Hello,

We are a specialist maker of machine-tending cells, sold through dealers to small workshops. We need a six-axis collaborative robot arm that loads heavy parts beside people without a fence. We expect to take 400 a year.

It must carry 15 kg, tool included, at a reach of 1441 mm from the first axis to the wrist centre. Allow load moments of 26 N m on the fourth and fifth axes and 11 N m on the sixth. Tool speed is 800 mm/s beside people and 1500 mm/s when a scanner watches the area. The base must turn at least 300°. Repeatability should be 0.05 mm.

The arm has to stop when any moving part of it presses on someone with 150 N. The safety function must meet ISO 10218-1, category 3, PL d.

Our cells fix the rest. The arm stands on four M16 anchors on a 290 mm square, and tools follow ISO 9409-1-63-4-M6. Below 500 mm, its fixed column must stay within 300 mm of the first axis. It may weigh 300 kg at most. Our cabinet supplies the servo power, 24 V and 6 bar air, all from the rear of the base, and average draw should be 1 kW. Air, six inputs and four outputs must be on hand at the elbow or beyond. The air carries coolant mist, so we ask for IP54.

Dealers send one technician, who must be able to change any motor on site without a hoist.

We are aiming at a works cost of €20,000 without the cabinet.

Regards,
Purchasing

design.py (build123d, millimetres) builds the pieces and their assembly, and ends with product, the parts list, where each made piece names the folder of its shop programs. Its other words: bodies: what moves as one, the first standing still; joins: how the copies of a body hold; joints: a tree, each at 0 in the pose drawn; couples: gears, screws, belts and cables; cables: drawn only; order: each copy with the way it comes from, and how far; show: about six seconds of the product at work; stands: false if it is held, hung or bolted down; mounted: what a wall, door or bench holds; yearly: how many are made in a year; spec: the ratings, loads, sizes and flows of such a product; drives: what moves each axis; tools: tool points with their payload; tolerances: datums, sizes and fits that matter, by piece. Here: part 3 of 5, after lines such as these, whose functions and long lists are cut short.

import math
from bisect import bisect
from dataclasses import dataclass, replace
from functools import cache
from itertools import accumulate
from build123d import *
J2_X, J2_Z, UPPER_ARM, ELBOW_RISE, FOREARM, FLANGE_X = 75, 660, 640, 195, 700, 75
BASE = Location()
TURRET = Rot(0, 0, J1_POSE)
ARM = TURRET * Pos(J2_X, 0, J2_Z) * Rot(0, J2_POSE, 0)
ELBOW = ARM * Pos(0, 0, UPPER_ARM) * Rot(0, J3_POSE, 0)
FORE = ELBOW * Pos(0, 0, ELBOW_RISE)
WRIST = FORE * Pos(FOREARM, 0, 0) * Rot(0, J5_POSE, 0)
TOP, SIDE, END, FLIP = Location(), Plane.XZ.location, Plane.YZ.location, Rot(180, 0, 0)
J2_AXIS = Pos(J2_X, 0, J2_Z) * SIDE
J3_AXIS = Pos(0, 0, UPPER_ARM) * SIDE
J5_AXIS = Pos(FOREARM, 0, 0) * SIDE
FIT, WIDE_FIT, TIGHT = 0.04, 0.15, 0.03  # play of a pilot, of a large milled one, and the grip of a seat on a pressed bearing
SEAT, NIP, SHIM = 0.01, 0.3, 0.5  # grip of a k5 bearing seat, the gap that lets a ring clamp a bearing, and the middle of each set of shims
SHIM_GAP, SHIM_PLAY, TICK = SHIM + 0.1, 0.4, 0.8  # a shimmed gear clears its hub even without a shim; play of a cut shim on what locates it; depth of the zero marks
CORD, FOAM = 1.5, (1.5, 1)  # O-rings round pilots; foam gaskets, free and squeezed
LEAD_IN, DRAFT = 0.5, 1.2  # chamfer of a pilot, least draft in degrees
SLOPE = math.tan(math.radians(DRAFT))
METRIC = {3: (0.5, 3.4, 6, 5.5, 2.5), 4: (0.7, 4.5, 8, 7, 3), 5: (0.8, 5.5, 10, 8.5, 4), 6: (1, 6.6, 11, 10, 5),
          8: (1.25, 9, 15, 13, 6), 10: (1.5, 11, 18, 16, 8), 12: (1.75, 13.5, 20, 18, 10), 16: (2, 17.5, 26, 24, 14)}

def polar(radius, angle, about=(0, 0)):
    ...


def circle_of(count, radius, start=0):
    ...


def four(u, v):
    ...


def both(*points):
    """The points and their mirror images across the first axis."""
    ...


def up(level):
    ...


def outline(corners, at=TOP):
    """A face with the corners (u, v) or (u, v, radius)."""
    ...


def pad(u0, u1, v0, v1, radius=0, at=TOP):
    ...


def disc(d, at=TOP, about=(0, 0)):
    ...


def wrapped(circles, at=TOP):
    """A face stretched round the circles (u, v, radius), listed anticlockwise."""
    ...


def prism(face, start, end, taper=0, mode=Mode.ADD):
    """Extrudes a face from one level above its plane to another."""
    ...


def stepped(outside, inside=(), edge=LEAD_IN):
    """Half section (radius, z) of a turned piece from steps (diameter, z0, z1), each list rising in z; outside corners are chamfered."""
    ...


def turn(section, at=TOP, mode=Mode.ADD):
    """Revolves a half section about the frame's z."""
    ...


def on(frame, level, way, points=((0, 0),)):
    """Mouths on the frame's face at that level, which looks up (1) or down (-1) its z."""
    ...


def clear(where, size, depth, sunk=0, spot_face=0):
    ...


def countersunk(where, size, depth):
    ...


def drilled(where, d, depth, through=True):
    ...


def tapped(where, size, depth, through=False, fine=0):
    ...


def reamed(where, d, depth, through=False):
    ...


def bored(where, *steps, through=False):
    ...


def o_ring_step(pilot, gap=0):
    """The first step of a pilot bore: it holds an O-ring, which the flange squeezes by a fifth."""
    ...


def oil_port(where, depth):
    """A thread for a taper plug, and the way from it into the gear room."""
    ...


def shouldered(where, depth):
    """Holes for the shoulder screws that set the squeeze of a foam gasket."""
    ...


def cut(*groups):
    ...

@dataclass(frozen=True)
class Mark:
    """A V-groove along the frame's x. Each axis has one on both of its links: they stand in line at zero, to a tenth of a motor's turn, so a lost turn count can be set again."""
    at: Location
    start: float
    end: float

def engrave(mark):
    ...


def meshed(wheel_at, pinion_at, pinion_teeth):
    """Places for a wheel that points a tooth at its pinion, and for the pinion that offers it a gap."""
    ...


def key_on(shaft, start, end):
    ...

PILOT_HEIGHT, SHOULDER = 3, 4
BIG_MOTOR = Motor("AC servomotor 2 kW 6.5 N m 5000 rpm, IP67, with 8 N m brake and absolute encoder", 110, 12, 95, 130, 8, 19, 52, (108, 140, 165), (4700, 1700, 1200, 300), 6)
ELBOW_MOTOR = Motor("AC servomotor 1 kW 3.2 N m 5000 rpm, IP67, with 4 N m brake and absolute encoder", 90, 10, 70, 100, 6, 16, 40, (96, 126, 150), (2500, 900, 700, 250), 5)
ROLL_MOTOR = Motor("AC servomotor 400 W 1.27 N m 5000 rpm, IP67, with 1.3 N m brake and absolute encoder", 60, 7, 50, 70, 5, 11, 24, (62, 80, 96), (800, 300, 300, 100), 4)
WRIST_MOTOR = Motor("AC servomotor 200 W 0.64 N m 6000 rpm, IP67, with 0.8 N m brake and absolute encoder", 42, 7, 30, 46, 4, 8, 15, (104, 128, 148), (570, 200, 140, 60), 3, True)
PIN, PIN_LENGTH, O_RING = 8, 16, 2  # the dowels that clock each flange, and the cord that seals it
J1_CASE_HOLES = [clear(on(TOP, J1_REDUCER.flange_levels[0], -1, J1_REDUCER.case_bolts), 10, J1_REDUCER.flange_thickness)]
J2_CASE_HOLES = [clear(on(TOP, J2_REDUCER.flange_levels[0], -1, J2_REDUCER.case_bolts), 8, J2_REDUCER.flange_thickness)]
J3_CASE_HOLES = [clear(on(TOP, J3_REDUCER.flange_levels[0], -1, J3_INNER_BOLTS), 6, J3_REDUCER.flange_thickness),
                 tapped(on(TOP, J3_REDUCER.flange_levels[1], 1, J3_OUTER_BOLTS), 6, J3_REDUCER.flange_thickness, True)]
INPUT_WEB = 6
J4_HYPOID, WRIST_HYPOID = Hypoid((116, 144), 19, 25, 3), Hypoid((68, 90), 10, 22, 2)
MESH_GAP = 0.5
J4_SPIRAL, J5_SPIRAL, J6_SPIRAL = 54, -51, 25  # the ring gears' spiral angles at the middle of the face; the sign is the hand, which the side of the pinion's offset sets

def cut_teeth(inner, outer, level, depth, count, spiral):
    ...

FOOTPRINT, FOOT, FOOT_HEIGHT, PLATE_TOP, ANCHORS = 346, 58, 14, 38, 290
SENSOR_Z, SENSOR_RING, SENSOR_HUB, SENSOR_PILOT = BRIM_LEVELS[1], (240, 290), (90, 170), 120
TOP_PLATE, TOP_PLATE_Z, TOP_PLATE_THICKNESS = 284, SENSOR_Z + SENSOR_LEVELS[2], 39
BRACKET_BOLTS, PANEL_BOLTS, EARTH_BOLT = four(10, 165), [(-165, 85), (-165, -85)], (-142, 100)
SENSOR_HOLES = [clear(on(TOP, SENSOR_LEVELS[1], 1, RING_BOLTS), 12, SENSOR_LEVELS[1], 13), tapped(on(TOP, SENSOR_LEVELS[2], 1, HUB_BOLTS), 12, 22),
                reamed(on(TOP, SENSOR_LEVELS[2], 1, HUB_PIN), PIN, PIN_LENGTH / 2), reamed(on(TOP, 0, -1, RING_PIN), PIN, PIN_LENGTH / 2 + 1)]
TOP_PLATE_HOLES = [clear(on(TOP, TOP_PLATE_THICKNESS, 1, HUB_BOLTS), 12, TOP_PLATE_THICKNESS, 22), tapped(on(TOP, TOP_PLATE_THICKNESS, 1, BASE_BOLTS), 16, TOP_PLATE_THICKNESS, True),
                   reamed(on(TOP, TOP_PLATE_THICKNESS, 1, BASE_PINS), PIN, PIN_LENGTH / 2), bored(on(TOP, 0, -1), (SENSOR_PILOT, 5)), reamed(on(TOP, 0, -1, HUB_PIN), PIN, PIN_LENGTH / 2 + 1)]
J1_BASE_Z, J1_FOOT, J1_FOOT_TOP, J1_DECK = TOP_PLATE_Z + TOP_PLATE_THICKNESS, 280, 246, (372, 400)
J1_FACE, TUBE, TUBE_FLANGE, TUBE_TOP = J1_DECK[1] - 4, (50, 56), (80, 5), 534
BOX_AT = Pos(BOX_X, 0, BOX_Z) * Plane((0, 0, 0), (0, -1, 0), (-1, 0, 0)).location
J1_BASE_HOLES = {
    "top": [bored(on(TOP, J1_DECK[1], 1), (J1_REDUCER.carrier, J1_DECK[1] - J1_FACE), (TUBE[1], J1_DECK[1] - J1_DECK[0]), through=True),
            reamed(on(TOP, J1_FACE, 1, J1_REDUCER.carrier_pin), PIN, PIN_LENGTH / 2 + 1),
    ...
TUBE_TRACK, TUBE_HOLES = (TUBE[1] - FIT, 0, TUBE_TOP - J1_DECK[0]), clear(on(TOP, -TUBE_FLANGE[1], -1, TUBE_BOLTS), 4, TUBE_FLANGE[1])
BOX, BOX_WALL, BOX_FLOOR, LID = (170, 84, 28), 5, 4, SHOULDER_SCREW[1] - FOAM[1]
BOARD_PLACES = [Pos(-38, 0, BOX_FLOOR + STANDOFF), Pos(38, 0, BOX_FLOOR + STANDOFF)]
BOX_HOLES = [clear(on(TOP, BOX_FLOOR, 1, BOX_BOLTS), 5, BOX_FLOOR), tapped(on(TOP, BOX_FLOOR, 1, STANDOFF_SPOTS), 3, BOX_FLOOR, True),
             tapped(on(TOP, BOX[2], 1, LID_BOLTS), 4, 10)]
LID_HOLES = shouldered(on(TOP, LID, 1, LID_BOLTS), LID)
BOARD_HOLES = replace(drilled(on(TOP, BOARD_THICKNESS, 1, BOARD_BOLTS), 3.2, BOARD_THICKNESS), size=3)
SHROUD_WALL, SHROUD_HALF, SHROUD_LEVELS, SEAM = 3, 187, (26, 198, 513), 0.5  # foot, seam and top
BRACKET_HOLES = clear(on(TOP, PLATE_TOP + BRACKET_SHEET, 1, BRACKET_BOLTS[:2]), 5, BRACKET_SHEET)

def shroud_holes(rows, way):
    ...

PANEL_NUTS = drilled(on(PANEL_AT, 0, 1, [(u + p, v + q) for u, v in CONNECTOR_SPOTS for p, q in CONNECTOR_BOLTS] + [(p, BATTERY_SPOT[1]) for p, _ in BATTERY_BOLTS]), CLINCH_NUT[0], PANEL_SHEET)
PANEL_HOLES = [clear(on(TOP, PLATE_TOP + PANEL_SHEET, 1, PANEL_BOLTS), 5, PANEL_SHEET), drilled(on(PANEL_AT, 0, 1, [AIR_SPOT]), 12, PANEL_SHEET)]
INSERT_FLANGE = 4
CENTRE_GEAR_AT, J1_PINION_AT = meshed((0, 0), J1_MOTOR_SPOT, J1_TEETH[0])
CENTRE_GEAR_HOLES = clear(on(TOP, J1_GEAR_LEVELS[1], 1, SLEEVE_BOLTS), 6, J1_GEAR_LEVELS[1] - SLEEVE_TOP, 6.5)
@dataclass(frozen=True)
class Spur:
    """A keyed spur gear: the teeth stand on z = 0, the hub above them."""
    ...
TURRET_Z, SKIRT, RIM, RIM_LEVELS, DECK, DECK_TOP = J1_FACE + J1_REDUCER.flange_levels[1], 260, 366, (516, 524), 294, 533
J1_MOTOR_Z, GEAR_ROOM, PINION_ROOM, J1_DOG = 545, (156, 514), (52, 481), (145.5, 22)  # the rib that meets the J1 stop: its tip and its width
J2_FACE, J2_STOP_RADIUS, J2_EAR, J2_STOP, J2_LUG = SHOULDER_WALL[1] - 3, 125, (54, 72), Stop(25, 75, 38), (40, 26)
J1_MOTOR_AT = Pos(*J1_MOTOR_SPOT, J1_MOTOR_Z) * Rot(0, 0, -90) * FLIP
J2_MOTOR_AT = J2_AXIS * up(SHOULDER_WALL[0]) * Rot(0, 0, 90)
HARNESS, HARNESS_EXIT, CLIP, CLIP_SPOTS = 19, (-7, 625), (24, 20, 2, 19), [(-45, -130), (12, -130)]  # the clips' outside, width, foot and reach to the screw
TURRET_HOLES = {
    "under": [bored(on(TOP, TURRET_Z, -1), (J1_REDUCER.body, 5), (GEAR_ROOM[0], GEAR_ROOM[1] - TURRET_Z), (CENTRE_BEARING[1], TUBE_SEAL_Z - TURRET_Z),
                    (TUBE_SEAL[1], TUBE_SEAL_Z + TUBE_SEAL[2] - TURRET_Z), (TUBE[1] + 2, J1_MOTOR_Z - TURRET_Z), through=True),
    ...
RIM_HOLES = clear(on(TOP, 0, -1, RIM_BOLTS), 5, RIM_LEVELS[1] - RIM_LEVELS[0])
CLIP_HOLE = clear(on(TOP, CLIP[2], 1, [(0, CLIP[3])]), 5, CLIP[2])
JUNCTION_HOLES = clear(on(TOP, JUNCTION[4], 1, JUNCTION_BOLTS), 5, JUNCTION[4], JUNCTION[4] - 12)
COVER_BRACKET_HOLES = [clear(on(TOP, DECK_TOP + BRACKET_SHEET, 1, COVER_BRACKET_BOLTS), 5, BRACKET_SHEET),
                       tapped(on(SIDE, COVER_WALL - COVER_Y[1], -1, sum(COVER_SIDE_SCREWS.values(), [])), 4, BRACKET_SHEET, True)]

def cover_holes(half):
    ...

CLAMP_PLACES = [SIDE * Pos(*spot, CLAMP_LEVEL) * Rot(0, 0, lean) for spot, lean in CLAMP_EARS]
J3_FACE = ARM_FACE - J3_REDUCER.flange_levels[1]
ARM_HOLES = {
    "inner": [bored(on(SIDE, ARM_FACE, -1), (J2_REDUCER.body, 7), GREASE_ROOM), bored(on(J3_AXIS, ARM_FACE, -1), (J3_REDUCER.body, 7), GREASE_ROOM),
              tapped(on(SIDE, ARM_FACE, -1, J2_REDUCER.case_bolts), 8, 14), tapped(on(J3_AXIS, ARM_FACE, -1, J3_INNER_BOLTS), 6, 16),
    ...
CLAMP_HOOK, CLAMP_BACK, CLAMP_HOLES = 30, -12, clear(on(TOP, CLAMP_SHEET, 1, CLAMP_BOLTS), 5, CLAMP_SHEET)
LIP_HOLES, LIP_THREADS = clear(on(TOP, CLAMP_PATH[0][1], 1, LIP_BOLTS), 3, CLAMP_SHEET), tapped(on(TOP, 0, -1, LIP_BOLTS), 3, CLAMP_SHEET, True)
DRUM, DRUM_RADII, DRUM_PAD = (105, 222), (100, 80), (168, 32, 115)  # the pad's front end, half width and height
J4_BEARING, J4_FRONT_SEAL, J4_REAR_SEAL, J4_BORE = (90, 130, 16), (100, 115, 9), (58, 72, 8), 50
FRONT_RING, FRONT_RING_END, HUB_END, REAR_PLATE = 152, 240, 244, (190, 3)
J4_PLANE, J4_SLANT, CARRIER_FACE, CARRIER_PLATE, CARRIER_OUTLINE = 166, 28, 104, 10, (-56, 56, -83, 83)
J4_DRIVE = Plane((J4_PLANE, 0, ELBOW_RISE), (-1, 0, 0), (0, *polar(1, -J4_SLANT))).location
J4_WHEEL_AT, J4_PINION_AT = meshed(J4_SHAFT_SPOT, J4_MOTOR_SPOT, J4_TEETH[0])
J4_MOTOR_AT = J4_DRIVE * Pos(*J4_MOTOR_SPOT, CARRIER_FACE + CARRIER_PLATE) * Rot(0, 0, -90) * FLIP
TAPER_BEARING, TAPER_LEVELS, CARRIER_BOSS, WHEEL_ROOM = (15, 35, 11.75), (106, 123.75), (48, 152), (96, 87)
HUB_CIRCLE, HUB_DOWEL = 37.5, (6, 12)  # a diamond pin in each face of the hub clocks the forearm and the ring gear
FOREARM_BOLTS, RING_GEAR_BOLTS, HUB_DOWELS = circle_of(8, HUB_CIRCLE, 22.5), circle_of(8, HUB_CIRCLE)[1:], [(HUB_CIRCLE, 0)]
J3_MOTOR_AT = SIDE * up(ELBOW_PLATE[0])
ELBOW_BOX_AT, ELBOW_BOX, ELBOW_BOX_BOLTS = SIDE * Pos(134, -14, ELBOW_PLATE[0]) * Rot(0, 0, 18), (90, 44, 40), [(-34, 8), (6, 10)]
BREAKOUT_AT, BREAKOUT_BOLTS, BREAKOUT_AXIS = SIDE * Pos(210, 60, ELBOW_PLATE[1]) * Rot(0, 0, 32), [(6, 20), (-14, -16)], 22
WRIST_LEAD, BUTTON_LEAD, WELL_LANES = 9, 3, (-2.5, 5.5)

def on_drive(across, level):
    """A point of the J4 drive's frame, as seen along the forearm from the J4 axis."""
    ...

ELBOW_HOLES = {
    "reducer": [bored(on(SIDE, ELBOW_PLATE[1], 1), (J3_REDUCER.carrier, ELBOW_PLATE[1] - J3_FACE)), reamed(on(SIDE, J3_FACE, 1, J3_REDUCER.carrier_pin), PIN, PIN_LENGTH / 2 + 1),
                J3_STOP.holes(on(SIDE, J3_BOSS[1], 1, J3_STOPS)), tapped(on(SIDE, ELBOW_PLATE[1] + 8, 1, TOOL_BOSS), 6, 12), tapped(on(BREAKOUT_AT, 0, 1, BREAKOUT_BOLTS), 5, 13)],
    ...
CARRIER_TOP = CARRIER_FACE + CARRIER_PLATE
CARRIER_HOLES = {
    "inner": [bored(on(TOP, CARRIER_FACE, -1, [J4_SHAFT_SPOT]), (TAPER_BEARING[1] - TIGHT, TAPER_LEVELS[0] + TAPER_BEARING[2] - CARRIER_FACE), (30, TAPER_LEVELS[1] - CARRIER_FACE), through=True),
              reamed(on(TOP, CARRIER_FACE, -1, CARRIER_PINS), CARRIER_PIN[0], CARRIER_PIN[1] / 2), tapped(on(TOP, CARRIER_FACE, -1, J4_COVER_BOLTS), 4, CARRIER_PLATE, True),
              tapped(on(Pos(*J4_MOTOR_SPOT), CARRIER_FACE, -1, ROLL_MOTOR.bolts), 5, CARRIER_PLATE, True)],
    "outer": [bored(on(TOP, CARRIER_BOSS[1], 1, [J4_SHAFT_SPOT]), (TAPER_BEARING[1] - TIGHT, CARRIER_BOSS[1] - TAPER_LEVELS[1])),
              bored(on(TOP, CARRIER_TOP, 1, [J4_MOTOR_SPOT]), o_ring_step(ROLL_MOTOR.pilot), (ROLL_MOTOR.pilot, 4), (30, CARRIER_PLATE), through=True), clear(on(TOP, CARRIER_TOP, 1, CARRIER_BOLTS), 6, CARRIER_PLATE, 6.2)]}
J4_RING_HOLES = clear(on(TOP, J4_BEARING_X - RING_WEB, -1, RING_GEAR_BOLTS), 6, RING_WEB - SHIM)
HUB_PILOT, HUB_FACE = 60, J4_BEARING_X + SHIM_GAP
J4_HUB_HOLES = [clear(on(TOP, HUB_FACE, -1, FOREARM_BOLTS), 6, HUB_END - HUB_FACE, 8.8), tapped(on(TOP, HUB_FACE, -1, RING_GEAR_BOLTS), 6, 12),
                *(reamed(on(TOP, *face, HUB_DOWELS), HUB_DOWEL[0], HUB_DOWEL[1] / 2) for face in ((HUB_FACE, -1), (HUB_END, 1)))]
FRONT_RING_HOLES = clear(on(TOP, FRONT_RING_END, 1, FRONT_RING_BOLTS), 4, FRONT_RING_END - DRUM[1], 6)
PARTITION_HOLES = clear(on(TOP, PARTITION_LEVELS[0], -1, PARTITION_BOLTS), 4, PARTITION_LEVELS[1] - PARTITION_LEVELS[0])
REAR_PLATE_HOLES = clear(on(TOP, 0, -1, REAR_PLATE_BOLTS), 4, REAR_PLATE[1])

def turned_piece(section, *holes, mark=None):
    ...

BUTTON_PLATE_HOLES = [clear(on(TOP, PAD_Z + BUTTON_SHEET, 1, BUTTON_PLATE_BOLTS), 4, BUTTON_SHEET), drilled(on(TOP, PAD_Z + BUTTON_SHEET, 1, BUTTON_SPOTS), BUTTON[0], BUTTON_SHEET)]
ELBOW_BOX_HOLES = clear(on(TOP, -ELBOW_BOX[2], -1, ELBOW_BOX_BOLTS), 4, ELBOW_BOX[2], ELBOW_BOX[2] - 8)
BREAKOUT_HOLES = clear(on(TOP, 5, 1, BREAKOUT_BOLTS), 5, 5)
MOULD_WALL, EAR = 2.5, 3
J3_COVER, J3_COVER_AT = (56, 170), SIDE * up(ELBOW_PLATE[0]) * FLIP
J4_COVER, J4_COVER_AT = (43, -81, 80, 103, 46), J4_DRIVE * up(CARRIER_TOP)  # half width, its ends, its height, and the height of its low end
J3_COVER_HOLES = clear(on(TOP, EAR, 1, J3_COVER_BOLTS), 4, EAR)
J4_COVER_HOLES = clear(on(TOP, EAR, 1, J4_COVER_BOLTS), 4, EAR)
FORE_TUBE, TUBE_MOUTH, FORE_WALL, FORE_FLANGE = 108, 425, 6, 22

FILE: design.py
BEAM, BEAM_SIDES, BEAM_HALVES, BEAM_TAPER = (266, 540), (26, 86), (61, 55), 470  # from x to x; inner and outer side; half height at the rear and the front; where it begins to taper
FORE_COVER_TOP, FORE_COVER_SLOPE = 114, 18
FORE_COVER_ARCH = (90, 400)  # radius of its top at the rear, where it passes the upper arm when the elbow folds back, and at the gear case
FORE_COVER_BOLTS = both((274, 54), (400, 55), (524, 50))
GEAR_CASE, GEAR_CASE_FLOOR, GEAR_CASE_BOLTS = (BEAM[1], 565), 547, both((-35, 49.5), (-56, 49.5), (-77, 49.5))
GEAR_CASE_PINS, WRIST_PIN = both((-66.5, 49.5)), (5, 16)
FORE_PORT, FORE_JUNCTION, FORE_JUNCTION_BOLTS = (314, 26), (346, 360, 36, 56), [(353, 20), (353, -20)]
BRIDGE, WRIST_LEAD_LANES = (10, 4), (5.5, -5.5)  # the bar that closes the cover's rim, and the two leads that pass the port
USER_PAD, USER_PAD_SPOT, WRIST_USER_SPOT = (18, 5), (505, 24), (630, 0)  # the user's hoses and valves are screwed to the inner sides of forearm and wrist housing
FOREARM_MARK = Mark(SIDE * up(FORE_TUBE / 2), HUB_END - 1, HUB_END + 9)
FOREARM_HOLES = {
    "rear": [bored(on(END, HUB_END, -1), (HUB_PILOT, 4)), tapped(on(END, HUB_END, -1, FOREARM_BOLTS), 6, 14), reamed(on(END, HUB_END, -1, HUB_DOWELS), HUB_DOWEL[0], HUB_DOWEL[1] / 2 + 1)],
    "side": [tapped(on(SIDE, BEAM_SIDES[1], 1, FORE_COVER_BOLTS), 4, 10), tapped(on(SIDE, BEAM_SIDES[0] + FORE_WALL, 1, FORE_JUNCTION_BOLTS), 4, FORE_WALL, True),
             bored(on(SIDE, BEAM_SIDES[0] + FORE_WALL, 1, [(FORE_PORT[0], 0)]), (FORE_PORT[1], FORE_WALL), through=True)],
    "inner": [tapped(on(SIDE * Pos(*USER_PAD_SPOT), BEAM_SIDES[0] - USER_PAD[1], -1, four(10, 10)), 4, 5)],
    "front": [tapped(on(END, BEAM[1], 1, GEAR_CASE_BOLTS), 4, 9), reamed(on(END, BEAM[1], 1, GEAR_CASE_PINS), WRIST_PIN[0], WRIST_PIN[1] / 2)]}


def beam_outline(inset=0, past=0, radius=8):
    (rear, front), (full, nose) = BEAM, BEAM_HALVES
    return both((front + past, nose - inset), (front - 6, nose - inset), (BEAM_TAPER, full - inset, 200), (rear + inset, full - inset, radius))

def beam_room(past=10, inset=0):
    """The room for the wrist motors and their leads, clear of the screws in its walls."""
    (rear, front), full, nose = BEAM, BEAM_HALVES[0] - 11 - inset, BEAM_HALVES[1] - 10.5 - inset
    return both((front + past, nose, 4), (BEAM_TAPER + 20, nose, 60), (BEAM_TAPER - 30, full, 60), (rear + 26, full, 6), (rear + 10, full - 16, 6))


def forearm_casting(stock=0):
    inner, outer = BEAM_SIDES
    with BuildPart() as beam:
        prism(outline(beam_outline(past=stock), SIDE), inner, outer + stock)
        fillet([e for e in beam.faces().sort_by(Axis.Y)[-1].edges() if e.center().X < BEAM[1] - 1], 5)
    with BuildPart() as bore:
        prism(disc(FORE_TUBE - 2 * FORE_WALL, END), HUB_END + FORE_FLANGE, TUBE_MOUTH + 20)
        split(bisect_by=Plane.XZ.offset(inner), keep=Keep.BOTTOM)
    with BuildPart() as forearm:
        prism(disc(FORE_TUBE, END), HUB_END - stock, TUBE_MOUTH + 15)
        split(bisect_by=Plane((TUBE_MOUTH, 0, 0), z_dir=(*polar(1, 18), 0)), keep=Keep.BOTTOM)
        add(beam.part)
        fillet(forearm.edges(Select.NEW), 4)
        add(bore.part, mode=Mode.SUBTRACT)
        prism(disc(J4_BORE, END), HUB_END - stock, HUB_END + FORE_FLANGE, mode=Mode.SUBTRACT)
        prism(outline(beam_room(), SIDE), inner + FORE_WALL, outer + stock, mode=Mode.SUBTRACT)
        fillet([e for e in forearm.edges(Select.LAST).filter_by_position(Axis.Y, -inner - FORE_WALL - 0.1, -inner - FORE_WALL + 0.1) if e.center().X < BEAM[1] - 1], 4)
        prism(pad(BEAM[1] - BRIDGE[0], BEAM[1] + stock, 5 - BEAM_HALVES[1], BEAM_HALVES[1] - 5, at=SIDE), outer - BRIDGE[1], outer + stock)
        prism(outline([(*corner, 6) for corner in four(USER_PAD[0], USER_PAD[0])], SIDE * Pos(*USER_PAD_SPOT)), inner, inner - USER_PAD[1], taper=30)
    return forearm.part


def make_forearm():
    with BuildPart() as forearm:
        add(forearm_casting())
        cut(*sum(FOREARM_HOLES.values(), []))
        engrave(FOREARM_MARK)
    return forearm.part


FORE_COVER_AT, FORE_COVER_HOLES = SIDE * up(BEAM_SIDES[1] + FOAM[1]), shouldered(on(TOP, EAR, 1, FORE_COVER_BOLTS), EAR)


def forearm_cover_body(wall):
    height = FORE_COVER_TOP - BEAM_SIDES[1] - FOAM[1] - wall
    rim = beam_outline(wall, 2, 20 - wall)
    crown = [(x + FORE_COVER_SLOPE * (x < BEAM_TAPER), z - math.copysign(1.5, z), *rest) for x, z, *rest in rim]
    with BuildPart() as body:
        loft([outline(rim), outline(crown, up(height + 1))], ruled=True)
        loft([disc(2 * (r - wall), END * up(x), (0, height + wall - r)) for x, r in zip((BEAM[0], BEAM[1] + 5), FORE_COVER_ARCH)], ruled=True, mode=Mode.INTERSECT)
        fillet([e for e in body.faces().sort_by(Axis.Z)[-1].edges() if e.center().X < BEAM[1] + 1], 13 - wall)
        split(bisect_by=Plane((BEAM[1] - SEAM - wall, 0, 0), z_dir=(1, 0, SLOPE)), keep=Keep.BOTTOM)
    return body.part


def screw_recesses(grown, floor):
    slot = lambda u, v, r, z: wrapped([(u, v, r), (u, v * 1.4, r)], up(z)).outer_wire()
    return [Solid.make_loft([slot(u, v, 5 + grown, floor), slot(u, v, 6 + grown, floor + 30)], ruled=True) for u, v in FORE_COVER_BOLTS]


def forearm_cover_room():
    with BuildPart() as room:
        add(forearm_cover_body(MOULD_WALL))
        add(screw_recesses(MOULD_WALL, -1), mode=Mode.SUBTRACT)
    return room.part


def make_forearm_cover():
    with BuildPart() as cover:
        add(forearm_cover_body(0))
        prism(outline(beam_outline(past=-SEAM)), 0, EAR, taper=2)
        add([forearm_cover_room(), *screw_recesses(0, EAR)], mode=Mode.SUBTRACT)
        cut(FORE_COVER_HOLES)
    return cover.part


def forearm_gasket_face():
    return outline(beam_outline(past=-SEAM)).cut(outline(beam_room(-BRIDGE[0], 1))).face()


def make_forearm_gasket():
    with BuildPart() as gasket:
        prism(forearm_gasket_face(), 0, FOAM[0])
        cut(FORE_COVER_HOLES)
    return gasket.part


def make_port_grommet():
    """It fills the port and has a hole for each of the two leads."""
    with BuildPart() as grommet:
        turn(stepped([(FORE_PORT[1] + 0.4, -FORE_WALL, 0), (FORE_PORT[1] + 5, 0, 2)]))
        cut(drilled(on(TOP, 2, 1, [(0, lane) for lane in WRIST_LEAD_LANES]), WRIST_LEAD, FORE_WALL + 2))
    return grommet.part


FORE_JUNCTION_HOLES = clear(on(TOP, FORE_JUNCTION[3], 1, FORE_JUNCTION_BOLTS), 4, FORE_JUNCTION[3], FORE_JUNCTION[3] - 5)


def make_wrist_junction():
    with BuildPart() as junction:
        prism(pad(*FORE_JUNCTION[:2], -FORE_JUNCTION[2], FORE_JUNCTION[2], 2), 0, FORE_JUNCTION[3])
        cut(FORE_JUNCTION_HOLES)
    return junction.part


# ---------------------------------------------------------------- wrist drive
WRIST_MODULE, WRIST_TEETH, J5_HYPOID_RATIO, J6_HYPOID_RATIO, BEVEL_RATIO = 1, (18, 40), 45, 11, 2
WRIST_SHAFTS = [(-84, WRIST_HYPOID.offset), (-88, -WRIST_HYPOID.offset)]  # of J5 and J6: y, z
WRIST_MOTORS = [(y + WRIST_MODULE * sum(WRIST_TEETH) / 2, z) for y, z in WRIST_SHAFTS]
WRIST_MESHES = [meshed(shaft, motor, WRIST_TEETH[0]) for shaft, motor in zip(WRIST_SHAFTS, WRIST_MOTORS)]
WRIST_MOTOR_PLACES = [END * Pos(*spot, BEAM[1]) * Rot(0, 0, 180) for spot in WRIST_MOTORS]
WRIST_MOTOR_HOLES = [countersunk(on(place, GEAR_CASE_FLOOR - BEAM[1], 1, WRIST_MOTOR.bolts[1 - k::2]), 4, GEAR_CASE_FLOOR - BEAM[1]) for k, place in enumerate(WRIST_MOTOR_PLACES)]
SHAFT_BEARING, SHAFT_BEARING_LEVELS, RETAINER, J5_CLAMP_SHEET = TAPER_BEARING, (GEAR_CASE[1] + SHIM, 620), 5, 3
SHAFT_BORE_END = SHAFT_BEARING_LEVELS[1] + SHAFT_BEARING[2] + SHIM
WRIST_PINION = Spur(WRIST_MODULE, WRIST_TEETH[0], 7, WRIST_MOTOR.shaft, 14, WRIST_MOTOR.shaft_length - SHOULDER + 1)
WRIST_WHEEL = Spur(WRIST_MODULE, WRIST_TEETH[1], 6, 11, 16, 6)
WRIST_WHEEL_X, WHEEL_SCREW_ROOM = 550, (8, 1)  # the wheels' screws turn in recesses of the gear case's floor
WRIST_OUTER_BOLTS, WRIST_INNER_BOLTS, WRIST_PINS = both((-104, 44)), both((-43, 41)), [(-33, 27), (-33, -24)]
GEAR_CASE_HOLES = {
    "front": [clear(on(END, GEAR_CASE[1], 1, GEAR_CASE_BOLTS), 4, GEAR_CASE[1] - GEAR_CASE[0], 7), tapped(on(END, GEAR_CASE[1], 1, WRIST_INNER_BOLTS), 5, 14),
              reamed(on(END, GEAR_CASE[1], 1, WRIST_PINS), WRIST_PIN[0], WRIST_PIN[1] / 2), *WRIST_MOTOR_HOLES],
    "floor": [drilled(on(END, GEAR_CASE_FLOOR, 1, WRIST_SHAFTS), *WHEEL_SCREW_ROOM, False)],
    "rear": [bored(on(END, BEAM[1], -1, WRIST_MOTORS), o_ring_step(WRIST_MOTOR.pilot), (WRIST_MOTOR.pilot, 3.5), (22, GEAR_CASE_FLOOR - BEAM[1]), through=True),
             clear(on(END, BEAM[1], -1, WRIST_OUTER_BOLTS), 5, GEAR_CASE[1] - GEAR_CASE[0], 5.2), reamed(on(END, BEAM[1], -1, GEAR_CASE_PINS), WRIST_PIN[0], WRIST_PIN[1] / 2 + 1)]}
RETAINER_EARS = [(polar(22.5, angle, WRIST_SHAFTS[k]), WRIST_SHAFTS[k]) for k, angle in ((0, 40), (0, 160), (1, -40))]  # each screw and the shaft that it is beside
RETAINER_BOLTS, CUP_SHOULDER = [(-100, 0), (-72, 0), *(ear for ear, _ in RETAINER_EARS)], SHAFT_BEARING[1] - 5


def gear_case_outline(half=BEAM_HALVES[1]):
    return outline(both((-BEAM_SIDES[0], half, 5), (-FORE_COVER_TOP, half, 14)), END)


def gear_case_room():
    with BuildSketch() as room:
        with Locations(*WRIST_SHAFTS):
            Circle(WRIST_MODULE * (WRIST_TEETH[1] + 2) / 2 + 1.5)
        for holes, spot in zip(WRIST_MOTOR_HOLES, WRIST_MOTORS):
            add(wrapped([(mouth.Y, mouth.Z, 5.2) for mouth in holes.mouths]))
            with Locations(spot):
                Circle(12)
        add([wrapped([(*ear, 5.2), (*shaft, 21)]) for ear, shaft in RETAINER_EARS])
        add(pad(-106, -37, -14, 14, 5.2))
    return END * room.sketch.face()


def make_wrist_gear_case():
    with BuildPart() as case:
        prism(gear_case_outline(), *GEAR_CASE)
        prism(gear_case_room(), GEAR_CASE_FLOOR, GEAR_CASE[1], mode=Mode.SUBTRACT)
        cut(*sum(GEAR_CASE_HOLES.values(), []))
    return case.part


WRIST_SHAFT_THREAD = tapped(on(TOP, WRIST_WHEEL_X + 0.5, -1), 3, 9)


def make_wrist_hypoid_pinion():
    tip, heel = (FOREARM - reach for reach in WRIST_HYPOID.reach)
    r, seat, (rear, front), width = SHAFT_BEARING[0] / 2, WRIST_WHEEL_X + WRIST_WHEEL.length, SHAFT_BEARING_LEVELS, SHAFT_BEARING[2]
    tips, root = WRIST_HYPOID.tips / 2, WRIST_HYPOID.head / 2  # the front bearing goes on over the tips
    with BuildPart() as pinion:
        turn([(0, WRIST_WHEEL_X + 0.5), (WRIST_WHEEL.bore / 2, WRIST_WHEEL_X + 0.5), (WRIST_WHEEL.bore / 2, seat), (r, seat), (r, rear + width), (r + 2.5, rear + width),
              (r + 2.5, front), (r, front), (r, front + width), (tips, front + width + 1), (tips, heel - 8), (root, heel - 5), (root, tip - 5), (root - 1, tip), (0, tip)])
        key_on(WRIST_WHEEL.bore, WRIST_WHEEL_X + 0.5, seat)
        cut(WRIST_SHAFT_THREAD)
    return pinion.part


RETAINER_HOLES = countersunk(on(TOP, 0, -1, RETAINER_BOLTS), 3, RETAINER)


def shaft_retainer_face():
    with BuildSketch() as retainer:
        add(wrapped([(*spot, 19) for spot in WRIST_SHAFTS]))
        add([wrapped([(*ear, 4.2), (*shaft, 18)]) for ear, shaft in RETAINER_EARS])
        add([disc(CUP_SHOULDER, about=spot) for spot in WRIST_SHAFTS], mode=Mode.SUBTRACT)
    return retainer.face()


def make_shaft_retainer():
    with BuildPart() as retainer:
        prism(shaft_retainer_face(), 0, RETAINER)
        cut(RETAINER_HOLES)
    return retainer.part


# ---------------------------------------------------------------- wrist housing
WRIST_FLANGE, WRIST_SIDES, WRIST_HALF, WRIST_FACE, WRIST_ROOM, WRIST_RECESS = (583, 53), (54, 110), 51, 103, 96, 128
J5_BEARING, J5_BEARING_LEVEL, J5_SEAL, J5_SLEEVE, WRIST_OIL_PORT = (60, 76, 8), 60, (65, 72, 4), (64, 65, 7.4), (660, -84)
J5_RING_LEVEL = J5_BEARING_LEVEL + J5_BEARING[2]
WRIST_COVER, WRIST_COVER_BOLTS, J5_CLAMP_BOLTS = 10, [(-53, 0), (38, -44), (38, 44)], circle_of(6, 41.5)
J5_RING_BOLTS, J5_RING_PINS, J5_RING_PIN = circle_of(8, 25.5, 22.5), [(25.5, 0)], (3, 12)  # the screws' grip carries 180 N m; the pin only clocks the gear, and stands 1.5 d from both edges of the journal
J6_RING_BOLTS, J6_RING_PINS, J6_RING_PIN = circle_of(6, 12.5), [polar(12.5, 30)], (4, 8)
WRIST_HOUSING_MARK = Mark(J5_AXIS * up(WRIST_SIDES[0]) * FLIP, WRIST_HALF - 8, WRIST_HALF + 2)
WRIST_HOUSING_HOLES = {
    "side": [bored(on(J5_AXIS, WRIST_FACE, 1), (WRIST_ROOM, WRIST_FACE - J5_RING_LEVEL + NIP), (J5_BEARING[1], WRIST_FACE - J5_BEARING_LEVEL + SHIM), (J5_SEAL[1] - 3, WRIST_FACE - WRIST_SIDES[0]), through=True),
             tapped(on(J5_AXIS, WRIST_FACE, 1, WRIST_COVER_BOLTS), 4, 10)],
    "inner": [bored(on(J5_AXIS, WRIST_SIDES[0], -1), (J5_SEAL[1], J5_SEAL[2] + 0.5)), tapped(on(SIDE * Pos(*WRIST_USER_SPOT), WRIST_SIDES[0], -1, four(10, 14)), 4, 6)],
    "floor": [tapped(on(J5_AXIS, J5_RING_LEVEL - NIP, 1, J5_CLAMP_BOLTS), 3, 6.5)],
    "oil": [holes for side in (1, -1) for holes in oil_port(on(TOP, side * WRIST_HALF, side, [WRIST_OIL_PORT]), 22)],
    "rear": [bored(on(END, GEAR_CASE[1], -1, WRIST_SHAFTS), (SHAFT_BEARING[1], SHAFT_BORE_END - GEAR_CASE[1])),
             drilled(on(END, SHAFT_BORE_END, -1, WRIST_SHAFTS), 22, 46), tapped(on(END, GEAR_CASE[1], -1, WRIST_OUTER_BOLTS), 5, 12),
             drilled(on(END, GEAR_CASE[1], -1, WRIST_INNER_BOLTS), METRIC[5][1], WRIST_FLANGE[0] - GEAR_CASE[1]), reamed(on(END, GEAR_CASE[1], -1, WRIST_PINS), WRIST_PIN[0], WRIST_PIN[1] / 2 + 1),
             tapped(on(END, GEAR_CASE[1], -1, RETAINER_BOLTS), 3, 9)]}


def wrist_outline(at=J5_AXIS, grown=0):
    rear, low, high = WRIST_COVER_BOLTS
    r = WRIST_HALF + 1 + grown
    return wrapped([(*rear, 6.5 + grown), (0, 0, r), (*low, 7.5 + grown), (0, 0, r), (*high, 7.5 + grown), (0, 0, r)], at)


def wrist_housing_casting(stock=0):
    inner, outer = WRIST_SIDES
    with BuildPart() as housing:
        prism(gear_case_outline(WRIST_FLANGE[1]), GEAR_CASE[1] - stock, WRIST_FLANGE[0])
        prism(outline(both((-inner, WRIST_HALF, 6), (-outer, WRIST_HALF, 20)), END), WRIST_FLANGE[0], FOREARM - 8)
        fillet(housing.faces().filter_by(Axis.X).sort_by(Axis.X)[1].inner_wires()[0].edges(), 3)
        prism(wrist_outline(), inner, WRIST_FACE + stock)
        prism(disc(WRIST_RECESS, J5_AXIS), WRIST_FACE + stock, outer + 1, mode=Mode.SUBTRACT)
        prism(disc(WRIST_ROOM - 6, J5_AXIS), J5_RING_LEVEL + 3, outer, mode=Mode.SUBTRACT)
        prism(disc(J5_SEAL[1] - 6, J5_AXIS), inner, outer, mode=Mode.SUBTRACT)
    return housing.part


def make_wrist_housing():
    with BuildPart() as housing:
        add(wrist_housing_casting())
        cut(*sum(WRIST_HOUSING_HOLES.values(), []))
        engrave(WRIST_HOUSING_MARK)
    return housing.part


TIP_BEARING, TIP_BEARING_LEVEL, TIP_FLOAT, COVER_PILOT = (12, 28, 8), 100, 1, 4.5  # the cover seats on the housing, metal to metal, and the bearing floats in it
# The tip bearing goes on last, where no anvil can back the shaft. So its seat is g5, a push fit, and an end screw clamps its inner ring against the shoulder
TIP_WASHER, TIP_WASHER_LEVEL = (METRIC[3][1], 16, 2.5), TIP_BEARING_LEVEL + TIP_BEARING[2]
TIP_WASHER_HOLE = countersunk(on(TOP, TIP_WASHER[2], 1), 3, TIP_WASHER[2])
WRIST_COVER_HOLES = [bored(on(TOP, -COVER_PILOT, -1), (WRIST_ROOM - 4, 2), (TIP_BEARING[1], COVER_PILOT + TIP_WASHER_LEVEL - WRIST_FACE + TIP_WASHER[2] + TIP_FLOAT)),
                     clear(on(TOP, WRIST_COVER, 1, WRIST_COVER_BOLTS), 4, WRIST_COVER, 4.2)]


def make_wrist_cover():
    with BuildPart() as cover:
        prism(wrist_outline(TOP), 0, WRIST_COVER)
        chamfer(cover.faces().sort_by(Axis.Z)[-1].edges(), 1.5)
        turn(stepped([(WRIST_ROOM - FIT, -COVER_PILOT, 1)]))
        cut(*WRIST_COVER_HOLES)
    return cover.part


J5_CLAMP, J5_CLAMP_HOLES = (J5_BEARING[1] - 5, WRIST_ROOM - 0.6), countersunk(on(TOP, J5_CLAMP_SHEET, 1, J5_CLAMP_BOLTS), 3, J5_CLAMP_SHEET)


def make_j5_bearing_clamp():
    with BuildPart() as clamp:
        prism(disc(J5_CLAMP[1]), 0, J5_CLAMP_SHEET)
        prism(disc(J5_CLAMP[0]), 0, J5_CLAMP_SHEET, mode=Mode.SUBTRACT)
        cut(J5_CLAMP_HOLES)
    return clamp.part


CROSS_BEARING, CROSS_BEARING_LEVEL, CROSS_FLANGE, CROSS_PIN = (20, 42, 12), 52, (34, 92.5), (4, 24, 44)
CROSS_PILOT = 16  # centres the J6 ring gear, and its end is the tip bearing's shoulder
# The J5 ring gear clamps the J5 bearing alone. The cross shaft's bearing lies between two shims: the inner one sets the bevel pair, the outer one is picked to leave this play under the gear's spigot.
CROSS_SHOULDER, CROSS_PLAY, CROSS_PORT = CROSS_BEARING_LEVEL + CROSS_BEARING[2], 0.03, 38
J5_WEB, J6_WEB = J5_RING_LEVEL + 5, CROSS_FLANGE[1] + SHIM
J5_RING_HOLES = clear(on(TOP, J5_WEB, 1, J5_RING_BOLTS), 4, J5_WEB - J5_RING_LEVEL)
J6_RING_HOLES = clear(on(TOP, J6_WEB + 3, 1, J6_RING_BOLTS), 3, 3)


def make_j5_ring_gear():
    (inner, outer), face, low = WRIST_HYPOID.ring, -WRIST_SHAFTS[0][0] - WRIST_HYPOID.head / 2 - MESH_GAP, J5_RING_LEVEL
    with BuildPart() as ring:
        seat, spigot = CROSS_SHOULDER + SHIM + CROSS_PLAY, (CROSS_BEARING[1] - FIT) / 2
        turn([(18, seat), (spigot - 0.3, seat), (spigot, seat + 0.3), (spigot, low), (32.5, low), (32.5, low + 1), (34.5, low + J5_CLAMP_SHEET + 0.5), (outer / 2, low + J5_CLAMP_SHEET + 0.5), (outer / 2, face),
              (inner / 2, face), (inner / 2 - 3, J5_WEB), (18, J5_WEB)])
        cut_teeth(inner, outer, face, -WRIST_HYPOID.depth, J5_HYPOID_RATIO, J5_SPIRAL)
        cut(J5_RING_HOLES, reamed(on(TOP, J5_WEB, 1, J5_RING_PINS), J5_RING_PIN[0], J5_WEB - low, True))
    return ring.part


def make_j6_ring_gear():
    """Its hub is dished, so that the screws' heads pass under the tip bearing"""
    (inner, outer), face, web = WRIST_HYPOID.ring, -WRIST_SHAFTS[1][0] + WRIST_HYPOID.head / 2 + MESH_GAP, J6_WEB
    with BuildPart() as ring:
        bore, hub = CROSS_PILOT / 2, CROSS_FLANGE[0] / 2
        turn([(bore, web), (hub + 1, web), (hub + 5, face + 1.5), (inner / 2 - 1, face + 1.5), (inner / 2, face), (outer / 2, face), (outer / 2, face + 6), (hub + 6, face + 6), (hub, web + 3), (bore, web + 3)])
        cut_teeth(inner, outer, face, WRIST_HYPOID.depth, 6 * J6_HYPOID_RATIO, J6_SPIRAL)
        cut(J6_RING_HOLES, reamed(on(TOP, web + 3, 1, J6_RING_PINS), J6_RING_PIN[0], 3, True))
    return ring.part


def j6_shim_face():
    holes = [disc(METRIC[3][1], about=spot) for spot in J6_RING_BOLTS] + [disc(J6_RING_PIN[0] + 0.3, about=spot) for spot in J6_RING_PINS]
    return disc(CROSS_FLANGE[0]).cut(disc(CROSS_PILOT + 0.4), *holes).face()


def make_j6_ring_gear_shim():
    """Cut from 0.3 to 0.7 thick, and picked to set the J6 hypoid pair."""
    with BuildPart() as shim:
        prism(j6_shim_face(), 0, SHIM)
    return shim.part


BEVEL, BEVEL_BORE = (24, 33), 12  # the ring's radii at toe and heel: 22 and 44 teeth of module 1.5, so the pinion is 35.7 over its tips and passes the body's port
CROSS_TRACKS = [(CROSS_BEARING[0] + SEAT, CROSS_BEARING_LEVEL + NIP, CROSS_SHOULDER), (TIP_BEARING[0] - SEAT, TIP_BEARING_LEVEL, TIP_WASHER_LEVEL - NIP)]
CROSS_SHAFT_SECTION = stepped([(BEVEL_BORE, BEVEL[0] + 2, CROSS_TRACKS[0][1]), CROSS_TRACKS[0], (25, CROSS_SHOULDER, CROSS_FLANGE[1] - 12), (CROSS_FLANGE[0], CROSS_FLANGE[1] - 12, CROSS_FLANGE[1]),
                               (CROSS_PILOT, CROSS_FLANGE[1], TIP_BEARING_LEVEL), CROSS_TRACKS[1]])
CROSS_SHAFT_HOLES = [tapped(on(TOP, CROSS_FLANGE[1], 1, J6_RING_BOLTS), 3, 7), reamed(on(TOP, CROSS_FLANGE[1], 1, J6_RING_PINS), J6_RING_PIN[0], J6_RING_PIN[1] / 2),
                     tapped(on(TOP, CROSS_TRACKS[1][2], 1), 3, 7)]
CROSS_PIN_HOLE = reamed(on(END, CROSS_PIN[1] / 2, 1, [(0, CROSS_PIN[2])]), CROSS_PIN[0], CROSS_PIN[1], True)


def make_cross_shaft():
    return turned_piece(CROSS_SHAFT_SECTION, *CROSS_SHAFT_HOLES, CROSS_PIN_HOLE)


def make_tip_washer():
    return turned_piece(stepped([(TIP_WASHER[1], 0, TIP_WASHER[2])], edge=0.3), TIP_WASHER_HOLE)


def make_bevel_pinion():
    """Both bevel gears are drawn at their pitch cones, without teeth"""
    toe, heel = BEVEL
    return turned_piece([(BEVEL_BORE / 2, toe), (toe / BEVEL_RATIO - MESH_GAP, toe), (heel / BEVEL_RATIO - MESH_GAP, heel), (heel / BEVEL_RATIO - 2, heel + 3), (CROSS_PIN[1] / 2, heel + 3),
                         (CROSS_PIN[1] / 2, CROSS_BEARING_LEVEL), (BEVEL_BORE / 2, CROSS_BEARING_LEVEL)], CROSS_PIN_HOLE)


# ---------------------------------------------------------------- tilting body and tool flange
BODY, BODY_RADIUS, BODY_FLAT, BODY_ROOM = (-36, 59), 56, 52.5, (80, -22)
J6_BEARING, J6_BEARING_X, J6_SEAL, J6_SEAL_X, TAIL_SEAL = (70, 86, 8), 34, (75, 85, 5), 62.5, (45, 55, 7)
FLANGE_RING, FLANGE_RING_END, FLANGE_RING_BOLTS = 104, 72, circle_of(8, 47.5, 22.5)
FLANGE, FLANGE_BORE, FLANGE_CIRCLE, BEVEL_BOLTS = 80, 40, 63, circle_of(4, 28, 22.5)  # ISO 9409-1-63-4-M6, with its 80 h8 rim and 40 H7 bore
BEVEL_PINS, BEVEL_PIN = [polar(30.5, 67.5)], (4, 10)
WRIST_BODY_MARK = Mark(SIDE * up(BODY_FLAT), WRIST_HALF - 5, BODY[1] - 2)
FLANGE_RING_MARK, FLANGE_MARK = (Mark(Rot(0, 0, 180) * up(x), d / 2 - run, d / 2) for x, d, run in ((FLANGE_RING_END, FLANGE_RING, 7), (FLANGE_X, FLANGE, 5)))
BOSS_END, FLANGE_O_RING = J5_RING_LEVEL - NIP, (J6_BEARING[1] + 1.6 * CORD, 2)  # the O-ring is squeezed round the flange ring's spigot
J5_JOURNAL = J5_SLEEVE[0] + 0.1, J5_BEARING[0] + SEAT  # under the sleeve that the seal runs on, and in the bearing
WRIST_BODY_HOLES = {
    "front": [bored(on(END, BODY[1], 1), FLANGE_O_RING, (J6_BEARING[1], BODY[1] - J6_BEARING_X)), tapped(on(END, BODY[1], 1, FLANGE_RING_BOLTS), 3, 8)],
    "rear": [bored(on(END, BODY[0], -1), (TAIL_SEAL[1], TAIL_SEAL[2]))],
    "side": [bored(on(SIDE, BOSS_END, 1), (CROSS_BEARING[1], BOSS_END - CROSS_BEARING_LEVEL + SHIM), (CROSS_PORT, BOSS_END - 34), through=True),
             tapped(on(SIDE, BOSS_END, 1, J5_RING_BOLTS), 4, 11), reamed(on(SIDE, BOSS_END, 1, J5_RING_PINS), J5_RING_PIN[0], J5_RING_PIN[1] / 2)]}


def wrist_body_casting(stock=0):
    rear, front = BODY
    with BuildPart() as body:
        turn([(0, rear), (39, rear, 4), (BODY_RADIUS - 3, rear + 20, 20), (BODY_RADIUS, 40, 30), (FLANGE_RING / 2, front), *[(FLANGE_RING / 2, front + stock)] * bool(stock), (0, front + stock)], END)
        split(bisect_by=Plane.XZ.offset(BODY_FLAT), keep=Keep.BOTTOM)
        prism(disc(J5_SEAL[0] + 4, SIDE), BODY_FLAT, 20, taper=-DRAFT)
        if stock:
            prism(disc(J5_SEAL[0] + 4, SIDE), BODY_FLAT, BOSS_END + stock, taper=DRAFT)
        else:
            turn(stepped([(J5_JOURNAL[0], BODY_FLAT - 1, J5_BEARING_LEVEL), (J5_JOURNAL[1], J5_BEARING_LEVEL, BOSS_END)]), SIDE)
        turn([(0, rear), (TAIL_SEAL[0] / 2 + 2, rear), (TAIL_SEAL[0] / 2 + 2, BODY_ROOM[1]), (BODY_ROOM[0] / 2, BODY_ROOM[1], 6), (BODY_ROOM[0] / 2, front + stock), (0, front + stock)], END, Mode.SUBTRACT)
    return body.part


def make_wrist_body():
    with BuildPart() as body:
        add(wrist_body_casting())
        cut(*sum(WRIST_BODY_HOLES.values(), []))
        engrave(WRIST_BODY_MARK)
    return body.part


J6_BEARING_END, FLANGE_BACK = J6_BEARING_X + J6_BEARING[2], FLANGE_X - 7
FLANGE_RING_SECTION = stepped([(J6_BEARING[1] - FIT, J6_BEARING_END, BODY[1] + NIP), (FLANGE_RING, BODY[1] + NIP, FLANGE_RING_END)],
                              [(J6_BEARING[1] - 6, J6_BEARING_END, J6_SEAL_X), (J6_SEAL[1], J6_SEAL_X, FLANGE_RING_END)])
FLANGE_RING_HOLES = clear(on(TOP, FLANGE_RING_END, 1, FLANGE_RING_BOLTS), 3, FLANGE_RING_END - BODY[1], 3.5)
FLANGE_TRACKS = [(TAIL_SEAL[0], BODY[0] + 1, J6_BEARING_X + SHIM_GAP), (J6_BEARING[0] + SEAT, J6_BEARING_X + SHIM_GAP, J6_BEARING_END), (J6_SEAL[0], J6_BEARING_END, FLANGE_BACK)]
FLANGE_RIM = (FLANGE, FLANGE_BACK, FLANGE_X)
FLANGE_SECTION = stepped([*FLANGE_TRACKS, FLANGE_RIM], [(FLANGE_BORE, FLANGE_TRACKS[0][1], FLANGE_X)])
FLANGE_HOLES = [clear(on(TOP, FLANGE_X, 1, BEVEL_BOLTS), 4, FLANGE_X - J6_BEARING_X, 13), tapped(on(TOP, FLANGE_X, 1, circle_of(4, FLANGE_CIRCLE / 2, 45)), 6, 10),
                reamed(on(TOP, FLANGE_X, 1, [(0, FLANGE_CIRCLE / 2)]), 6, 7)]
BEVEL_THREADS = tapped(on(TOP, J6_BEARING_X, 1, BEVEL_BOLTS), 4, 9)
FLANGE_PIN_HOLE = reamed(on(TOP, FLANGE_TRACKS[1][1], -1, BEVEL_PINS), BEVEL_PIN[0], BEVEL_PIN[1] / 2)


def make_flange_ring():
    return turned_piece(FLANGE_RING_SECTION, FLANGE_RING_HOLES, mark=FLANGE_RING_MARK)


def make_tool_flange():
    return turned_piece(FLANGE_SECTION, *FLANGE_HOLES, FLANGE_PIN_HOLE, mark=FLANGE_MARK)


def make_bevel_ring():
    (toe, heel), bore, back = BEVEL, TAIL_SEAL[0] / 2, J6_BEARING[0] / 2 + 2.5
    with BuildPart() as ring:
        turn([(bore, toe / BEVEL_RATIO + 3), (toe, toe / BEVEL_RATIO), (heel, heel / BEVEL_RATIO), (back, heel / BEVEL_RATIO + 9), (back, J6_BEARING_X - SHIM),
              (J6_BEARING[0] / 2 - 0.1, J6_BEARING_X - SHIM), (J6_BEARING[0] / 2 - 0.1, J6_BEARING_X), (bore, J6_BEARING_X)])
        cut(BEVEL_THREADS, reamed(on(TOP, J6_BEARING_X, 1, BEVEL_PINS), BEVEL_PIN[0], BEVEL_PIN[1] / 2 + 1))
    return ring.part


# ---------------------------------------------------------------- where the drives and fasteners sit
J1_UNIT, J2_UNIT, J3_UNIT = up(J1_FACE), J2_AXIS * up(J2_FACE), SIDE * up(J3_FACE)
J2_CASE, J3_CASE = ARM * SIDE * up(J2_FACE), ARM * J3_AXIS * up(J3_FACE)
DRIVE4, ROLL, TILT, SPIN = ELBOW * J4_DRIVE, FORE * END, FORE * J5_AXIS, WRIST * END
J1_ROTOR = TURRET * J1_PINION_AT * up(J1_MOTOR_Z) * FLIP
J4_ROTOR = DRIVE4 * J4_PINION_AT * up(CARRIER_TOP) * FLIP
WRIST_SHAFT_PLACES = [ROLL * wheel for wheel, _ in WRIST_MESHES]
WRIST_ROTORS = [ROLL * pinion * up(BEAM[1]) for _, pinion in WRIST_MESHES]
J1_WASHER, J4_WASHER, WRIST_WASHER, WHEEL_WASHER = (6.4, 26, 2), (4.3, 15, 2), (3.2, 12, 1), (3.2, 15, 1)
CAP, BUTTON_HEAD, FLAT_HEAD, SHOULDERED = "ISO4762", "ISO7380", "ISO10642", "ISO7379"
EARTH_TAG, EARTH_AT = (5.3, 10, 1), Pos(*EARTH_BOLT, PLATE_TOP)
CLIP_PLACES, WELL_Z = [TURRET * Pos(*spot, DECK_TOP) for spot in CLIP_SPOTS], ELBOW_RISE + on_drive(CARRIER_OUTLINE[2], CARRIER_FACE)[1]

# Under the heads of the screws that pass from a gear room to the outside: sizes, seats, body
SEALING_WASHERS = {"Forearm sealing washer": ((6.7, 10, 1), [ROLL * seat for seat in J4_HUB_HOLES[0].seats], "forearm"),
                   "Flange sealing washer": ((4.1, 7, 1), [SPIN * seat for seat in FLANGE_HOLES[0].seats], "flange")}


def seats(frame, *groups):
    return [frame * seat for holes in groups for seat in holes.seats]


def on_washers(name):
    size, places, _ = SEALING_WASHERS[name]
    return [place * up(size[2]) for place in places]


def pinion_end(rotor, motor):
    """The free face of the pinion on a motor's shaft."""
    return rotor * up(motor.shaft_length + 1)


def dowel(frame, holes, length=PIN_LENGTH):
    """The place of a dowel in the first of these holes."""
    return [seats(frame, holes)[0] * up(-length / 2)]


def diamond(frame, holes, pilot=None, sign=1, length=PIN_LENGTH):
    """The place of a diamond pin in the last of these holes, relieved toward the pilot or the first hole. With sign -1 it points into the hole."""
    seat = Plane(seats(frame, holes)[-1])
    aim = (pilot or seats(frame, holes)[0]).position - seat.origin
    return [Plane(seat.origin, aim - seat.z_dir * aim.dot(seat.z_dir), seat.z_dir * sign).location * up(-length / 2)]


# name: body, standard, size, length, seats
SCREWS = {
    "Sensor ring screw": ("base", CAP, 12, 60, seats(up(SENSOR_Z), SENSOR_HOLES[0])),
    "Sensor hub screw": ("base", CAP, 12, 35, seats(up(TOP_PLATE_Z), TOP_PLATE_HOLES[0])),
    "J1 base screw": ("base", CAP, 16, 55, J1_BASE_HOLES["foot"][0].seats),
    "J1 carrier screw": ("base", CAP, 12, 40, J1_BASE_HOLES["under"][1].seats),
    "Cable tube screw": ("base", CAP, 4, 12, seats(up(J1_DECK[0]), TUBE_HOLES)),
    "Bracket screw": ("base", CAP, 5, 12, seats(BASE, BRACKET_HOLES) + seats(Rot(0, 0, 180), BRACKET_HOLES)),
    "Panel screw": ("base", CAP, 5, 12, PANEL_HOLES[0].seats),
    "Earth screw": ("base", CAP, 5, 12, [EARTH_AT * up(EARTH_TAG[2])]),
    "Connector screw": ("base", CAP, 4, 10, [seat * up(INSERT_FLANGE) for seat in PANEL_NUTS.seats]),
    "Sensor box screw": ("base", CAP, 5, 12, seats(BOX_AT, BOX_HOLES[0])),
    "Board screw": ("base", CAP, 3, 6, [seat for place in BOARD_PLACES for seat in seats(BOX_AT * place, BOARD_HOLES)]),
    "Lid screw": ("base", SHOULDERED, 4, 12, seats(BOX_AT * up(BOX[2] + FOAM[1]), LID_HOLES)),
    "Shroud screw": ("base", BUTTON_HEAD, 4, 8, seats(BASE, *shroud_holes([0, 1, 2], 1), *shroud_holes([0, 1, 2], -1))),
    "J1 case screw": ("turret", CAP, 10, 35, seats(TURRET * J1_UNIT, *J1_CASE_HOLES)),
    "Centre gear screw": ("centre gear", CAP, 6, 16, seats(TURRET * CENTRE_GEAR_AT, CENTRE_GEAR_HOLES)),
    "J1 pinion screw": ("J1 rotor", CAP, 6, 16, [pinion_end(J1_ROTOR, BIG_MOTOR) * up(J1_WASHER[2])]),
    "Rim screw": ("turret", CAP, 5, 16, seats(TURRET * up(RIM_LEVELS[0]), RIM_HOLES)),
    "J1 motor screw": ("turret", CAP, 8, 25, seats(TURRET * J1_MOTOR_AT, BIG_MOTOR.holes)),
    "J2 motor screw": ("turret", CAP, 8, 25, seats(TURRET * J2_MOTOR_AT, BIG_MOTOR.holes)),
    "J2 pinion screw": ("J2 rotor", CAP, 6, 20, [pinion_end(TURRET * J2_MOTOR_AT, BIG_MOTOR) * up(INPUT_WEB)]),
    "J2 carrier screw": ("turret", CAP, 10, 25, seats(TURRET, TURRET_HOLES["motor"][2])),
    "Junction screw": ("turret", CAP, 5, 20, seats(TURRET * up(J1_MOTOR_Z), JUNCTION_HOLES)),
    "Clip screw": ("turret", CAP, 5, 12, [seat for place in CLIP_PLACES for seat in seats(place, CLIP_HOLE)]),
    "Cover bracket screw": ("turret", CAP, 5, 12, seats(TURRET, COVER_BRACKET_HOLES[0])),
    "Shoulder cover screw": ("turret", CAP, 4, 10, seats(TURRET, *cover_holes("front"), *cover_holes("rear"))),
    "J2 case screw": ("upper arm", CAP, 8, 25, seats(J2_CASE, *J2_CASE_HOLES)),
    "J3 inner case screw": ("upper arm", CAP, 6, 30, seats(J3_CASE, J3_CASE_HOLES[0])),
    "J3 outer case screw": ("upper arm", CAP, 6, 30, seats(ARM, ARM_HOLES["outer"][0])),
    "Clamp screw": ("upper arm", CAP, 5, 12, [seat for place in CLAMP_PLACES for seat in seats(ARM * place, CLAMP_HOLES)]),
    "Clamp lip screw": ("upper arm", CAP, 3, 25, [seat for place in CLAMP_PLACES for seat in seats(ARM * place, LIP_HOLES)]),
    "J3 carrier screw": ("elbow", CAP, 8, 35, seats(ELBOW, ELBOW_HOLES["motor"][2])),
    "J3 motor screw": ("elbow", CAP, 6, 20, seats(ELBOW * J3_MOTOR_AT, ELBOW_MOTOR.holes)),
    "J3 pinion screw": ("J3 rotor", CAP, 5, 20, [pinion_end(ELBOW * J3_MOTOR_AT, ELBOW_MOTOR) * up(INPUT_WEB)]),
    "J3 cover screw": ("elbow", CAP, 4, 10, seats(ELBOW * J3_COVER_AT, J3_COVER_HOLES)),
    "Breakout screw": ("elbow", CAP, 5, 16, seats(ELBOW * BREAKOUT_AT, BREAKOUT_HOLES)),
    "Connector box screw": ("elbow", CAP, 4, 16, seats(ELBOW * ELBOW_BOX_AT, ELBOW_BOX_HOLES)),
    "Front ring screw": ("elbow", CAP, 4, 20, seats(ROLL, FRONT_RING_HOLES)),
    "Partition screw": ("elbow", CAP, 4, 16, seats(ROLL, PARTITION_HOLES)),
    "Rear plate screw": ("elbow", CAP, 4, 10, seats(ROLL * up(DRUM[0] - REAR_PLATE[1]), REAR_PLATE_HOLES)),
    "Button plate screw": ("elbow", CAP, 4, 10, seats(ELBOW, BUTTON_PLATE_HOLES[0])),
    "J4 carrier screw": ("elbow", CAP, 6, 16, seats(DRIVE4, CARRIER_HOLES["outer"][2])),
    "J4 motor screw": ("elbow", CAP, 5, 16, seats(ELBOW * J4_MOTOR_AT, ROLL_MOTOR.holes)),
    "J4 cover screw": ("elbow", CAP, 4, 10, seats(ELBOW * J4_COVER_AT, J4_COVER_HOLES)),
    "J4 pinion screw": ("J4 rotor", CAP, 4, 12, [pinion_end(J4_ROTOR, ROLL_MOTOR) * up(J4_WASHER[2])]),
    "Forearm screw": ("forearm", CAP, 6, 40, on_washers("Forearm sealing washer")),
    "J4 ring gear screw": ("forearm", CAP, 6, 20, seats(ROLL, J4_RING_HOLES)),
    "Wrist junction screw": ("forearm", CAP, 4, 10, seats(FORE * SIDE * up(BEAM_SIDES[0] + FORE_WALL), FORE_JUNCTION_HOLES)),
    "Forearm cover screw": ("forearm", SHOULDERED, 4, 12, seats(FORE * FORE_COVER_AT, FORE_COVER_HOLES)),
    "Gear case screw": ("forearm", CAP, 4, 25, seats(FORE, GEAR_CASE_HOLES["front"][0])),
    "Wrist motor screw": ("forearm", FLAT_HEAD, 4, 12, seats(FORE, *WRIST_MOTOR_HOLES)),
    "Wrist outer screw": ("forearm", CAP, 5, 30, seats(FORE, GEAR_CASE_HOLES["rear"][1])),
    "Wrist inner screw": ("forearm", CAP, 5, 30, seats(ROLL, clear(on(TOP, WRIST_FLANGE[0], 1, WRIST_INNER_BOLTS), 5, 0))),
    "Retainer screw": ("forearm", FLAT_HEAD, 3, 12, seats(ROLL * up(GEAR_CASE[1] - RETAINER), RETAINER_HOLES)),
    "J5 clamp screw": ("forearm", FLAT_HEAD, 3, 8, seats(TILT * up(J5_RING_LEVEL), J5_CLAMP_HOLES)),
    "Wrist cover screw": ("forearm", CAP, 4, 14, seats(TILT * up(WRIST_FACE), WRIST_COVER_HOLES[1])),
    **{f"{axis} pinion screw": (f"{axis} rotor", BUTTON_HEAD, 3, 8, [pinion_end(rotor, WRIST_MOTOR) * up(WRIST_WASHER[2])]) for axis, rotor in zip(("J5", "J6"), WRIST_ROTORS)},
